## Background
Laboratories that analyse DNA, drugs and dyes measure how a liquid absorbs light or fluoresces. They need a reusable cuvette: a small, square, open-topped sample cell with a cover. Most throwaway cells block the ultraviolet they use, and many solvents attack them.

## Goals
- Hold the standard 10 mm thickness of liquid in the beam, with a path error under 0.5%.
- Let light pass straight through in either direction, or leave at right angles to its entry.
- Work from 220 to 2000 nm. The empty cell passes at least 75% of the light.
- Take a 3 mL sample with at least 5 mm of air under the cover.
- Show in the holder which way the cell faces, so that blank and sample stand alike.
- The cover keeps dust out and slows evaporation. It lifts off an empty, free-standing cell without carrying the cell with it.

## Constraints
- Instrument holders are sprung pockets 12.65 to 13 mm square and 30 mm deep. The beam is 5 mm across, centred 8.5, 15 or 20 mm above the pocket floor.
- At least 12 mm of cell stands above the holder for the fingers. Cell and cover together are at most 55 mm tall.
- Pipettes up to 8.8 mm across enter freely.
- Fingers pinch any two opposite sides near the top with up to 3 N.
- Samples are in water, ethanol, organic solvents or dilute acid. Nothing may leach into them, and nothing may leak in 24 hours.
- The cell and cover are stored dry at -20 °C and steam-sterilised at 121 °C.
- Volume is 20,000 a year, at a factory cost of at most 30 euros with the cover.
- The maker is a precision optics workshop working in batches of a few hundred. Its polishing tools reach only open, flat faces, and skilled polishing hours are scarce.

## Design

## What the light and the fingers ask

Absorbance is proportional to path, so 0.5% of 10 mm allows an error of 0.05 mm. Light straight through in either direction needs clear walls on all four sides and the same path both ways. The beam covers heights from 8.5 - 2.5 = 6 mm to 20 + 2.5 = 22.5 mm, and nothing but polished wall may lie there.

The main load given is the 3 N pinch near the rim. The liquid adds almost nothing.

## Decisions

**1. Quartz glass for the cell.** Borosilicate glass and the common clear plastics absorb too much at 220 nm. Sapphire is clear there, but with an index of about 1.88 at 220 nm each face reflects 9.3%, so four faces pass 0.907⁴ = 68%, below the 75% asked. Quartz glass reflects about 4.4% a face at 220 nm and passes 0.956⁴ = 84%. It needs no coating, and it resists the solvents, the steam and dilute acids other than hydrofluoric.

**2. Five flat plates, not a hollowed block.** A block would have no seams, but its well would be 10 mm square and 43 mm deep, where the workshop's tools cannot polish. Separate plates have their inner faces polished while these are open.

**3. Two narrow windows between two wide ones.** Four equal plates, each 11.25 mm wide and overlapping the next like a pinwheel, would need only one plate size. Each could slide along its neighbour, though, so no plate's width would fix a path. Here the narrow windows are 10 mm wide and their long edges space the wide windows directly. The wide windows are 12.5 mm and cover those edges.

**4. The base stands between the walls.** A 12.5 mm plate under the walls would be easier to place, but it would not space them. A 10 x 10 mm base sets both paths at the foot. A gauge block in the mouth spaces the narrow windows at the top, and is drawn out once the jig is shut. The base is 2 mm thick, which leaves 4 mm between the floor and the lowest beam.

**5. Fused seams.** Glue is quicker, but it would touch the sample, and solvents could soften it or draw substances out. A film of quartz powder, sintered in the seams, keeps the wetted cell to one material.

**6. Outside 12.5 mm, walls 1.25 mm.** The smallest pocket is 12.65 mm. A cell finished to 12.5 ±0.03 mm keeps at least 0.12 mm of play, and the walls take the rest of the room.
- Pinch: take an 8 mm high strip spanning the 10 mm well. The moment is 3 x 10 / 4 = 7.5 N mm and the section modulus 8 x 1.25² / 6 = 2.08 mm³, so the stress is 3.6 MPa. I allow 6.8 MPa for quartz in tension.

**7. Height 45 mm, with a full-width well.** The pocket takes 30 mm, which leaves 15 mm to grip. At 40 mm only 10 mm would be left. A well narrowed to 4 mm would save sample, but it would hold only 4 x 10 x 43 = 1.7 mL and spoil the equal paths. The plain mouth also leaves 0.6 mm on each side of an 8.8 mm pipette.

**8. A frosted tick for facing.** It is 0.8 x 3 mm and 0.1 mm deep, in the outer face of one wide window. It lies 39.5 to 42.5 mm above the foot, clear of the beam and the holder. It is 3.5 mm off centre.

**9. A loose PTFE lid.** A push-in plug would seal better, but its grip would have to stay below the empty cell's weight of 0.059 N, which no fit can promise. This lid rests by its own 0.014 N. PTFE takes the solvents and the steam.
- The flange is 12.5 mm square and 3 mm thick.
- The boss is 9.7 mm square, with 0.3 mm of play across the mouth. At 121 °C the PTFE grows by about 0.14 mm, so 0.16 mm remains, or 0.10 mm at the drawing limits.
- The boss is 2 mm long and ends 0.5 mm above the tick, so white PTFE does not hide the mark.

**10. Where the 30 euros go.** Polishing is kept for the windows. The base stays matt, since no light is read through it. Both wide windows are one item until the tick is added. The lid needs no ground joint.

## Making 20,000 a year

- **Windows:** cut from quartz sheet and ground. Inner faces are polished before fusing, outer faces after it. This asks for plain rectangles with grinding stock on the outside.
- **Narrow windows:** long edges lapped in stacks to 10 ±0.01 mm. These edges stay square, because a chamfer would open the seam.
- **Base:** cut from sheet, with the top and four sides lapped. The sides are held to ±0.01 mm.
- **Lid:** milled from PTFE sheet in two set-ups, then tumbled. PTFE cannot be injection moulded, and the outlines of flange and boss have only outside corners for the cutter.
- **Bought in:** quartz sheet, quartz powder and PTFE sheet. There are no bought components.

## Closing the cell in the right order

1. Polish and inspect the four inner faces, which cannot be reached later. Wash the plates and powder the seams.
2. Lay the base in the jig.
3. Stand the narrow windows against two opposite sides, with the gauge block between their tops.
4. Close the front and back with the wide windows, load the jig and withdraw the block.
5. Fuse and anneal.
6. Grind the rim, underside and sides flush. Chamfer and polish, then frost the tick.
7. Test for leaks, path and transmission. Try the lid in the mouth.

## Check against the brief

- **Path error under 0.5%:** met on the drawing limits between the wide windows. With ±0.01 mm on the plates and two seam films of at most 0.01 mm, the path is 9.99 to 10.03 mm, or 0.3%. The film thickness is to be proved. Between the narrow windows the path isn't shown above the base, as nothing holds their tops from inside once the gauge block is out; the jig's hold on them in the furnace is to be worked out, and the spacing proved.
- **Straight-through and right-angle light:** met; all four walls are polished.
- **220 to 2000 nm, 75% passed:** 84% at 220 nm from reflection alone; each batch of quartz is to be tested.
- **3 mL with 5 mm of air:** met. The liquid stands at 32 mm and the boss ends at 43 mm, leaving 11 mm.
- **Facing visible in the holder:** met; the tick starts 9.5 mm above the pocket.
- **Cover lifts without the cell:** met for a dry, straight lift, 0.014 N against 0.059 N. A rim wet with solvent may hold the lid harder; that, dust and evaporation are to be tested.
- **Holder and beam:** met, with 0.12 mm of play at worst and 4 mm below the lowest beam.
- **Grip and height:** met, 15 mm and 48 mm.
- **Pipette:** met, 0.6 mm a side.
- **3 N pinch:** 3.6 MPa by calculation with the fingers centred 4 mm below the rim; on the rim itself only half that strip carries, and 7.2 MPa misses the 6.8 MPa allowed. A plate calculation must clear the rim, or it must be stiffened; that, and the notch effect of the tick, are to be tested.
- **Chemicals, leaching and 24-hour leakage:** only quartz and PTFE are wetted; the seams are to be tested.
- **-20 to 121 °C:** met by both materials, and the lid stays free.
- **20,000 a year:** not shown. It means 160,000 polished window faces; polishing and furnace hours are to be worked out, and furnace yield is to be tested.
- **30 euros:** not costed; those hours and the quartz must be priced before release. The matt base, the shared wide window and the loose lid serve it.

Weak spots that stay open:
- The lid does not seal, so an inverted cell spills. The buyer is to say whether it must seal.
- An empty cell with its lid on tips at about 13°: half the flat foot is 6 mm and the centre of mass is 25.6 mm up. It belongs in a rack, which the buyer has yet to confirm.
- Fusing must not distort the polished inner faces, which cannot be repaired. A first batch has to prove this, or the furnace cycle must change.
- The holder's spring force is not given, and must be asked of the buyer. By the same strip method, 10 mm high, about 7 N on the middle of a window reaches 6.8 MPa.

design.py (build123d, millimetres) builds the pieces and their assembly, and ends with product, the parts list, where each made piece names the folder of its shop programs. Its other words: bodies: what moves as one, the first standing still; joins: how the copies of a body hold; joints: a tree, each at 0 in the pose drawn; after: joints that move first; loose: taken away before the rest moves; stops: copies that meet at the end of a range; order: each copy with the way it comes from, and how far; show: about six seconds of the product at work; yearly: how many are made in a year; spec: the ratings, loads, sizes and flows of such a product; turn: leaves its place by turning; tolerances: datums, sizes and fits that matter, by piece.

FILE: design.py
"""Quartz cuvette, 10 mm path, four clear windows, with its PTFE lid."""
from build123d import *

# Cell: the narrow windows form a U with the base between them, and a wide window closes each side
PATH = 10.0             # both light paths of the standard cuvette
WIDTH = 12.5            # fits the standard cuvette holder, 12.65 to 13
HEIGHT = 45.0
BASE_T = 2.0
EDGE = 0.25             # chamfer on the outer edges
MOUTH_EDGE = 0.1        # the mouth's edges are broken against chipping
WALL = (WIDTH - PATH) / 2

INDEX_W, INDEX_H, INDEX_DEPTH = 0.8, 3.0, 0.1
INDEX_X, INDEX_Y = -3.5, HEIGHT - 4

# Lid
FLANGE_T = 3.0
FLANGE_R = 0.5
BOSS_H = 2.0
BOSS_R = 1.0            # clears the seams in the mouth's corners
LEAD_IN = 0.5           # on the boss's end
LID_PLAY = 0.3          # across the boss in the mouth; the PTFE grows by 0.14 at 121 C
BOSS_W = PATH - LID_PLAY
LID_X = 45.0

ON_FOOT = (Align.CENTER, Align.MIN)


def make_wide_window():
    """Inner face on z = 0, foot on y = 0. It carries two of the cell's upright corners."""
    with BuildPart() as window:
        with BuildSketch():
            Rectangle(WIDTH, HEIGHT, align=ON_FOOT)
        extrude(amount=WALL)
        chamfer(edges().group_by(Axis.Z)[-1] + edges().filter_by(Axis.Z), EDGE)
        with BuildSketch(Plane.XZ.offset(-HEIGHT)), Locations((0, -PATH / 2)):
            Rectangle(PATH + 2 * MOUTH_EDGE, PATH + 2 * MOUTH_EDGE)
        extrude(amount=2 * MOUTH_EDGE, taper=45, mode=Mode.SUBTRACT)
    return window.part


def make_marked_window():
    """The wide window at the front, with the index in its outer face."""
    with BuildPart() as window:
        add(make_wide_window())
        with BuildSketch(Plane.XY.offset(WALL)), Locations((INDEX_X, INDEX_Y)):
            Rectangle(INDEX_W, INDEX_H)
        extrude(amount=-INDEX_DEPTH, mode=Mode.SUBTRACT)
    return window.part


def make_narrow_window():
    """Inner face on z = 0, foot on y = 0. Its width sets the path between the wide windows."""
    with BuildPart() as window:
        with BuildSketch():
            Rectangle(PATH, HEIGHT, align=ON_FOOT)
        extrude(amount=WALL)
        chamfer(edges().filter_by(Axis.X).group_by(Axis.Z)[-1], EDGE)
        chamfer(edges().group_by(Axis.Z)[0].sort_by(Axis.Y)[-1], MOUTH_EDGE)
    return window.part


def make_base():
    """Ground plate between the four windows. Its sides space their feet for both light paths."""
    with BuildPart() as base:
        with BuildSketch():
            Rectangle(PATH, PATH)
        extrude(amount=BASE_T)
    return base.part


def make_lid():
    """The flange's seat on z = 0; the boss below it centres the lid in the mouth."""
    with BuildPart() as lid:
        with BuildSketch():
            RectangleRounded(WIDTH, WIDTH, FLANGE_R)
        extrude(amount=FLANGE_T)
        chamfer(edges().group_by(Axis.Z)[-1], EDGE)
        with BuildSketch():
            RectangleRounded(BOSS_W, BOSS_W, BOSS_R)
        extrude(amount=-BOSS_H)
        chamfer(edges().group_by(Axis.Z)[0], LEAD_IN)
    return lid.part


if __name__ == "__main__":
    upright = Location((0, -PATH / 2, 0), (90, 0, 0))
    assembly = Compound(children=[
        Location((0, 0, 0)) * make_base(),  # Base-1
        *[Location((0, 0, 0), a) * upright * make_narrow_window() for a in (90, 270)],  # Narrow window
        Location((0, 0, 0), 180) * upright * make_wide_window(),  # Wide window-1
        upright * make_marked_window(),  # Marked window-1
        Location((LID_X, 0, FLANGE_T), (0, 180, 0)) * make_lid(),  # Lid-1
    ])

NARROW = ["Narrow window-1", "Narrow window-2"]
FRONT, BACK = "Marked window-1", "Wide window-1"
CELL = ["Base-1", *NARROW, FRONT, BACK]
USE_C = [-20, 121]              # freezer to autoclave

# Drawing limits, plus or minus, and roughness in microns
PATH_TOL, OUTSIDE_TOL = 0.01, 0.03
SEAM = {"place": PATH_TOL, "ra": 0.3}           # lapped on the loose plate
OPTICAL = {"place": OUTSIDE_TOL, "ra": 0.002}   # ground to WIDTH on the fused cell, and polished
MID = HEIGHT / 2
WIDE_LIMITS = {"datums": [[0, MID, 0], [-WIDTH / 2, MID, WALL / 2], [0, 0, WALL / 2]],
               "features": [{"at": [0, MID, WALL], **OPTICAL}, {"at": [WIDTH / 2, MID, WALL / 2], **OPTICAL}]}

# Handling, mm and N
CLEAR = BOSS_H + 3              # the lid's straight lift, from the rim or from the bench
POCKET = 30                     # depth of the instrument's holder
DRAG = 2.0                      # friction under the holder's leaf spring
LID_WEIGHT, FULL_WEIGHT = 0.014, 0.11
TOUCH = 0.2                     # the fingers feel the lid land
PINCH = [0, -WIDTH / 2, HEIGHT - 4]
BY_RIM = {"grip": FRONT, "at": PINCH, "source": "worked"}
BY_FLANGE = {"grip": "Lid-1", "at": [LID_X, -WIDTH / 2, FLANGE_T / 2], "source": "worked"}
IN_MOUTH = {**BY_FLANGE, "joint": "lid.slide", "hold": FRONT, "by": [["Lid-1", FRONT]]}     # the boss has play; the rim stops the flange
IN_HOLDER = {**BY_RIM, "mate": "cuvette holder", "by": ["friction of the instrument's holder"], "source": "usual values"}

product = {
    "name": "Quartz spectrophotometer cuvette, 10 mm",
    "yearly": 20000,
    "pieces": {
        # The base is clear quartz that looks white where it is ground; the windows' rims and feet are matt too
        "Base": {"folder": "base", "material": "quartz glass", "finish": "ground matt white"},
        "Narrow window": {"folder": "narrow_window", "material": "quartz glass", "finish": "clear"},
        "Wide window": {"folder": "wide_window", "material": "quartz glass", "finish": "clear"},
        "Marked window": {"folder": "marked_window", "material": "quartz glass", "finish": "clear"},
        "Lid": {"folder": "lid", "material": "PTFE", "finish": "white plastic"},
    },
    "bodies": {"cell": CELL, "lid": ["Lid-1"]},
    # The seams are fused in a furnace jig, without glue; a film of quartz powder sinters and fills their lapped faces.
    "joins": [*[[window, "Base-1", "weld"] for window in (*NARROW, FRONT, BACK)],
              *[[wide, narrow, "weld"] for wide in (FRONT, BACK) for narrow in NARROW]],
    "joints": [{"name": "lid", "type": "turn-slide", "on": "cell", "moves": "lid", "loose": True,
                "at": [LID_X / 2, 0, (FLANGE_T + HEIGHT) / 2], "axis": [0, 0, 1], "about": [0, -1, 0],
                "range": {"slide": [0, CLEAR], "turn": [0, 180]}, "after": {"lid.slide": CLEAR, "lid.turn": 180}}],
    "stops": [{"joint": "lid.slide", "at": 0, "between": ["Lid-1", FRONT]}],
    "order": [{"put": ["Base-1"]},
              {"put": [NARROW[0]], "from": [1, 0, 0], "travel": 10},
              {"put": [NARROW[1]], "from": [-1, 0, 0], "travel": 10},
              {"put": [FRONT], "from": [0, -1, 0], "travel": 10},
              {"put": [BACK], "from": [0, 1, 0], "travel": 10},
              {"put": ["Lid-1"], "from": [0, 0, 1], "travel": HEIGHT}],
    "show": [{"move": {"lid.slide": CLEAR}, "seconds": 0.6},
             {"move": {"lid.turn": 180}, "seconds": 1.4},
             {"move": {"lid.slide": 0}, "seconds": 1},
             {"move": {"lid.slide": CLEAR}, "seconds": 1},
             {"move": {"lid.turn": 0}, "seconds": 1.4},
             {"move": {"lid.slide": 0}, "seconds": 0.6}],
    # The base's sides set both light paths at the foot. Above it the narrow windows' edges set one,
    # and a gauge block in the mouth, drawn out once the jig is shut, the other.
    "tolerances": {
        "Base": {"datums": [[0, 0, BASE_T], [0, -PATH / 2, BASE_T / 2], [-PATH / 2, 0, BASE_T / 2]],
                 "features": [{"at": [0, PATH / 2, BASE_T / 2], **SEAM}, {"at": [PATH / 2, 0, BASE_T / 2], **SEAM}]},
        "Narrow window": {"datums": [[0, MID, 0], [-PATH / 2, MID, WALL / 2], [0, 0, WALL / 2]],
                          "features": [{"at": [PATH / 2, MID, WALL / 2], **SEAM}, {"at": [0, MID, WALL], **OPTICAL}]},
        "Wide window": WIDE_LIMITS,
        "Marked window": WIDE_LIMITS,
        "Lid": {"datums": [[(PATH + WALL) / 2, 0, 0], [-BOSS_W / 2, 0, -BOSS_H / 2], [0, -BOSS_W / 2, -BOSS_H / 2]],
                "features": [{"at": [BOSS_W / 2, 0, -BOSS_H / 2], "place": 0.05},
                             {"at": [0, BOSS_W / 2, -BOSS_H / 2], "place": 0.05}]},
    },
    "spec": {
        "size": [None, WIDTH, HEIGHT],
        "grams": 7.4, "range_c": USE_C, "celsius": USE_C,
        "mates": [[FRONT, "cuvette"]],
        "wetted": [*CELL, "Lid-1"],
        "meets": ["water", "ethanol", "solvents", "acid", "autoclave"],     # no hydrofluoric or hot phosphoric acid
        # One finger of a pinch; the other bears on the opposite window
        "loads": [{"on": FRONT, "newtons": 3, "way": [0, 1, 0], "at": PINCH}],
        "acts": [
            {"act": "lift", **BY_RIM, "mate": "bench", "curve": [[0, 0], [0.5, 0.06], [50, 0.06]]},
            {"act": "fill by pipette", "mate": "pipette", "hold": FRONT, "curve": [[0, 0], [20, 0]], "source": "worked"},
            # Degrees against the share of the lid's weight along its way.
            {"act": "bring lid to mouth", **BY_FLANGE, "joint": "lid.turn", "from": 0, "to": 180, "by": [],
             "curve": [[0, 0.01], [45, LID_WEIGHT], [90, 0.01], [135, 0], [180, -0.01]]},
            {"act": "lid on", **IN_MOUTH, "from": CLEAR, "to": 0, "curve": [[CLEAR, -LID_WEIGHT], [0.05, -LID_WEIGHT], [0, TOUCH]]},
            # The cell is held still, and the other hand draws the tissue along it
            {"act": "wipe window", **BY_RIM, "mate": "lens tissue", "by": ["friction of the tissue"],
             "curve": [[0, 0], [1, 0.5], [35, 0.5]], "source": "usual values"},
            {"act": "cuvette into holder", **IN_HOLDER,
             "curve": [[0, -FULL_WEIGHT], [4, -FULL_WEIGHT], [6, 1.5 * DRAG], [8, DRAG - FULL_WEIGHT],
                       [POCKET - 0.2, DRAG - FULL_WEIGHT], [POCKET, 2 * DRAG]]},
            {"act": "cuvette from holder", **IN_HOLDER,
             "curve": [[0, 0], [0.3, 1.2 * DRAG], [1, DRAG + FULL_WEIGHT], [POCKET - 8, DRAG + FULL_WEIGHT],
                       [POCKET - 4, FULL_WEIGHT], [POCKET, FULL_WEIGHT]]},
            {"act": "lid off", **IN_MOUTH, "from": 0, "to": CLEAR, "curve": [[0, 0], [0.05, LID_WEIGHT], [CLEAR, LID_WEIGHT]]},
            # Degrees of tilt against N mm about the fingers.
            {"act": "pour out", **BY_RIM, "mate": "waste beaker", "curve": [[0, 0], [60, 1.7], [90, 1.3], [120, 1.0]]},
        ],
    },
}
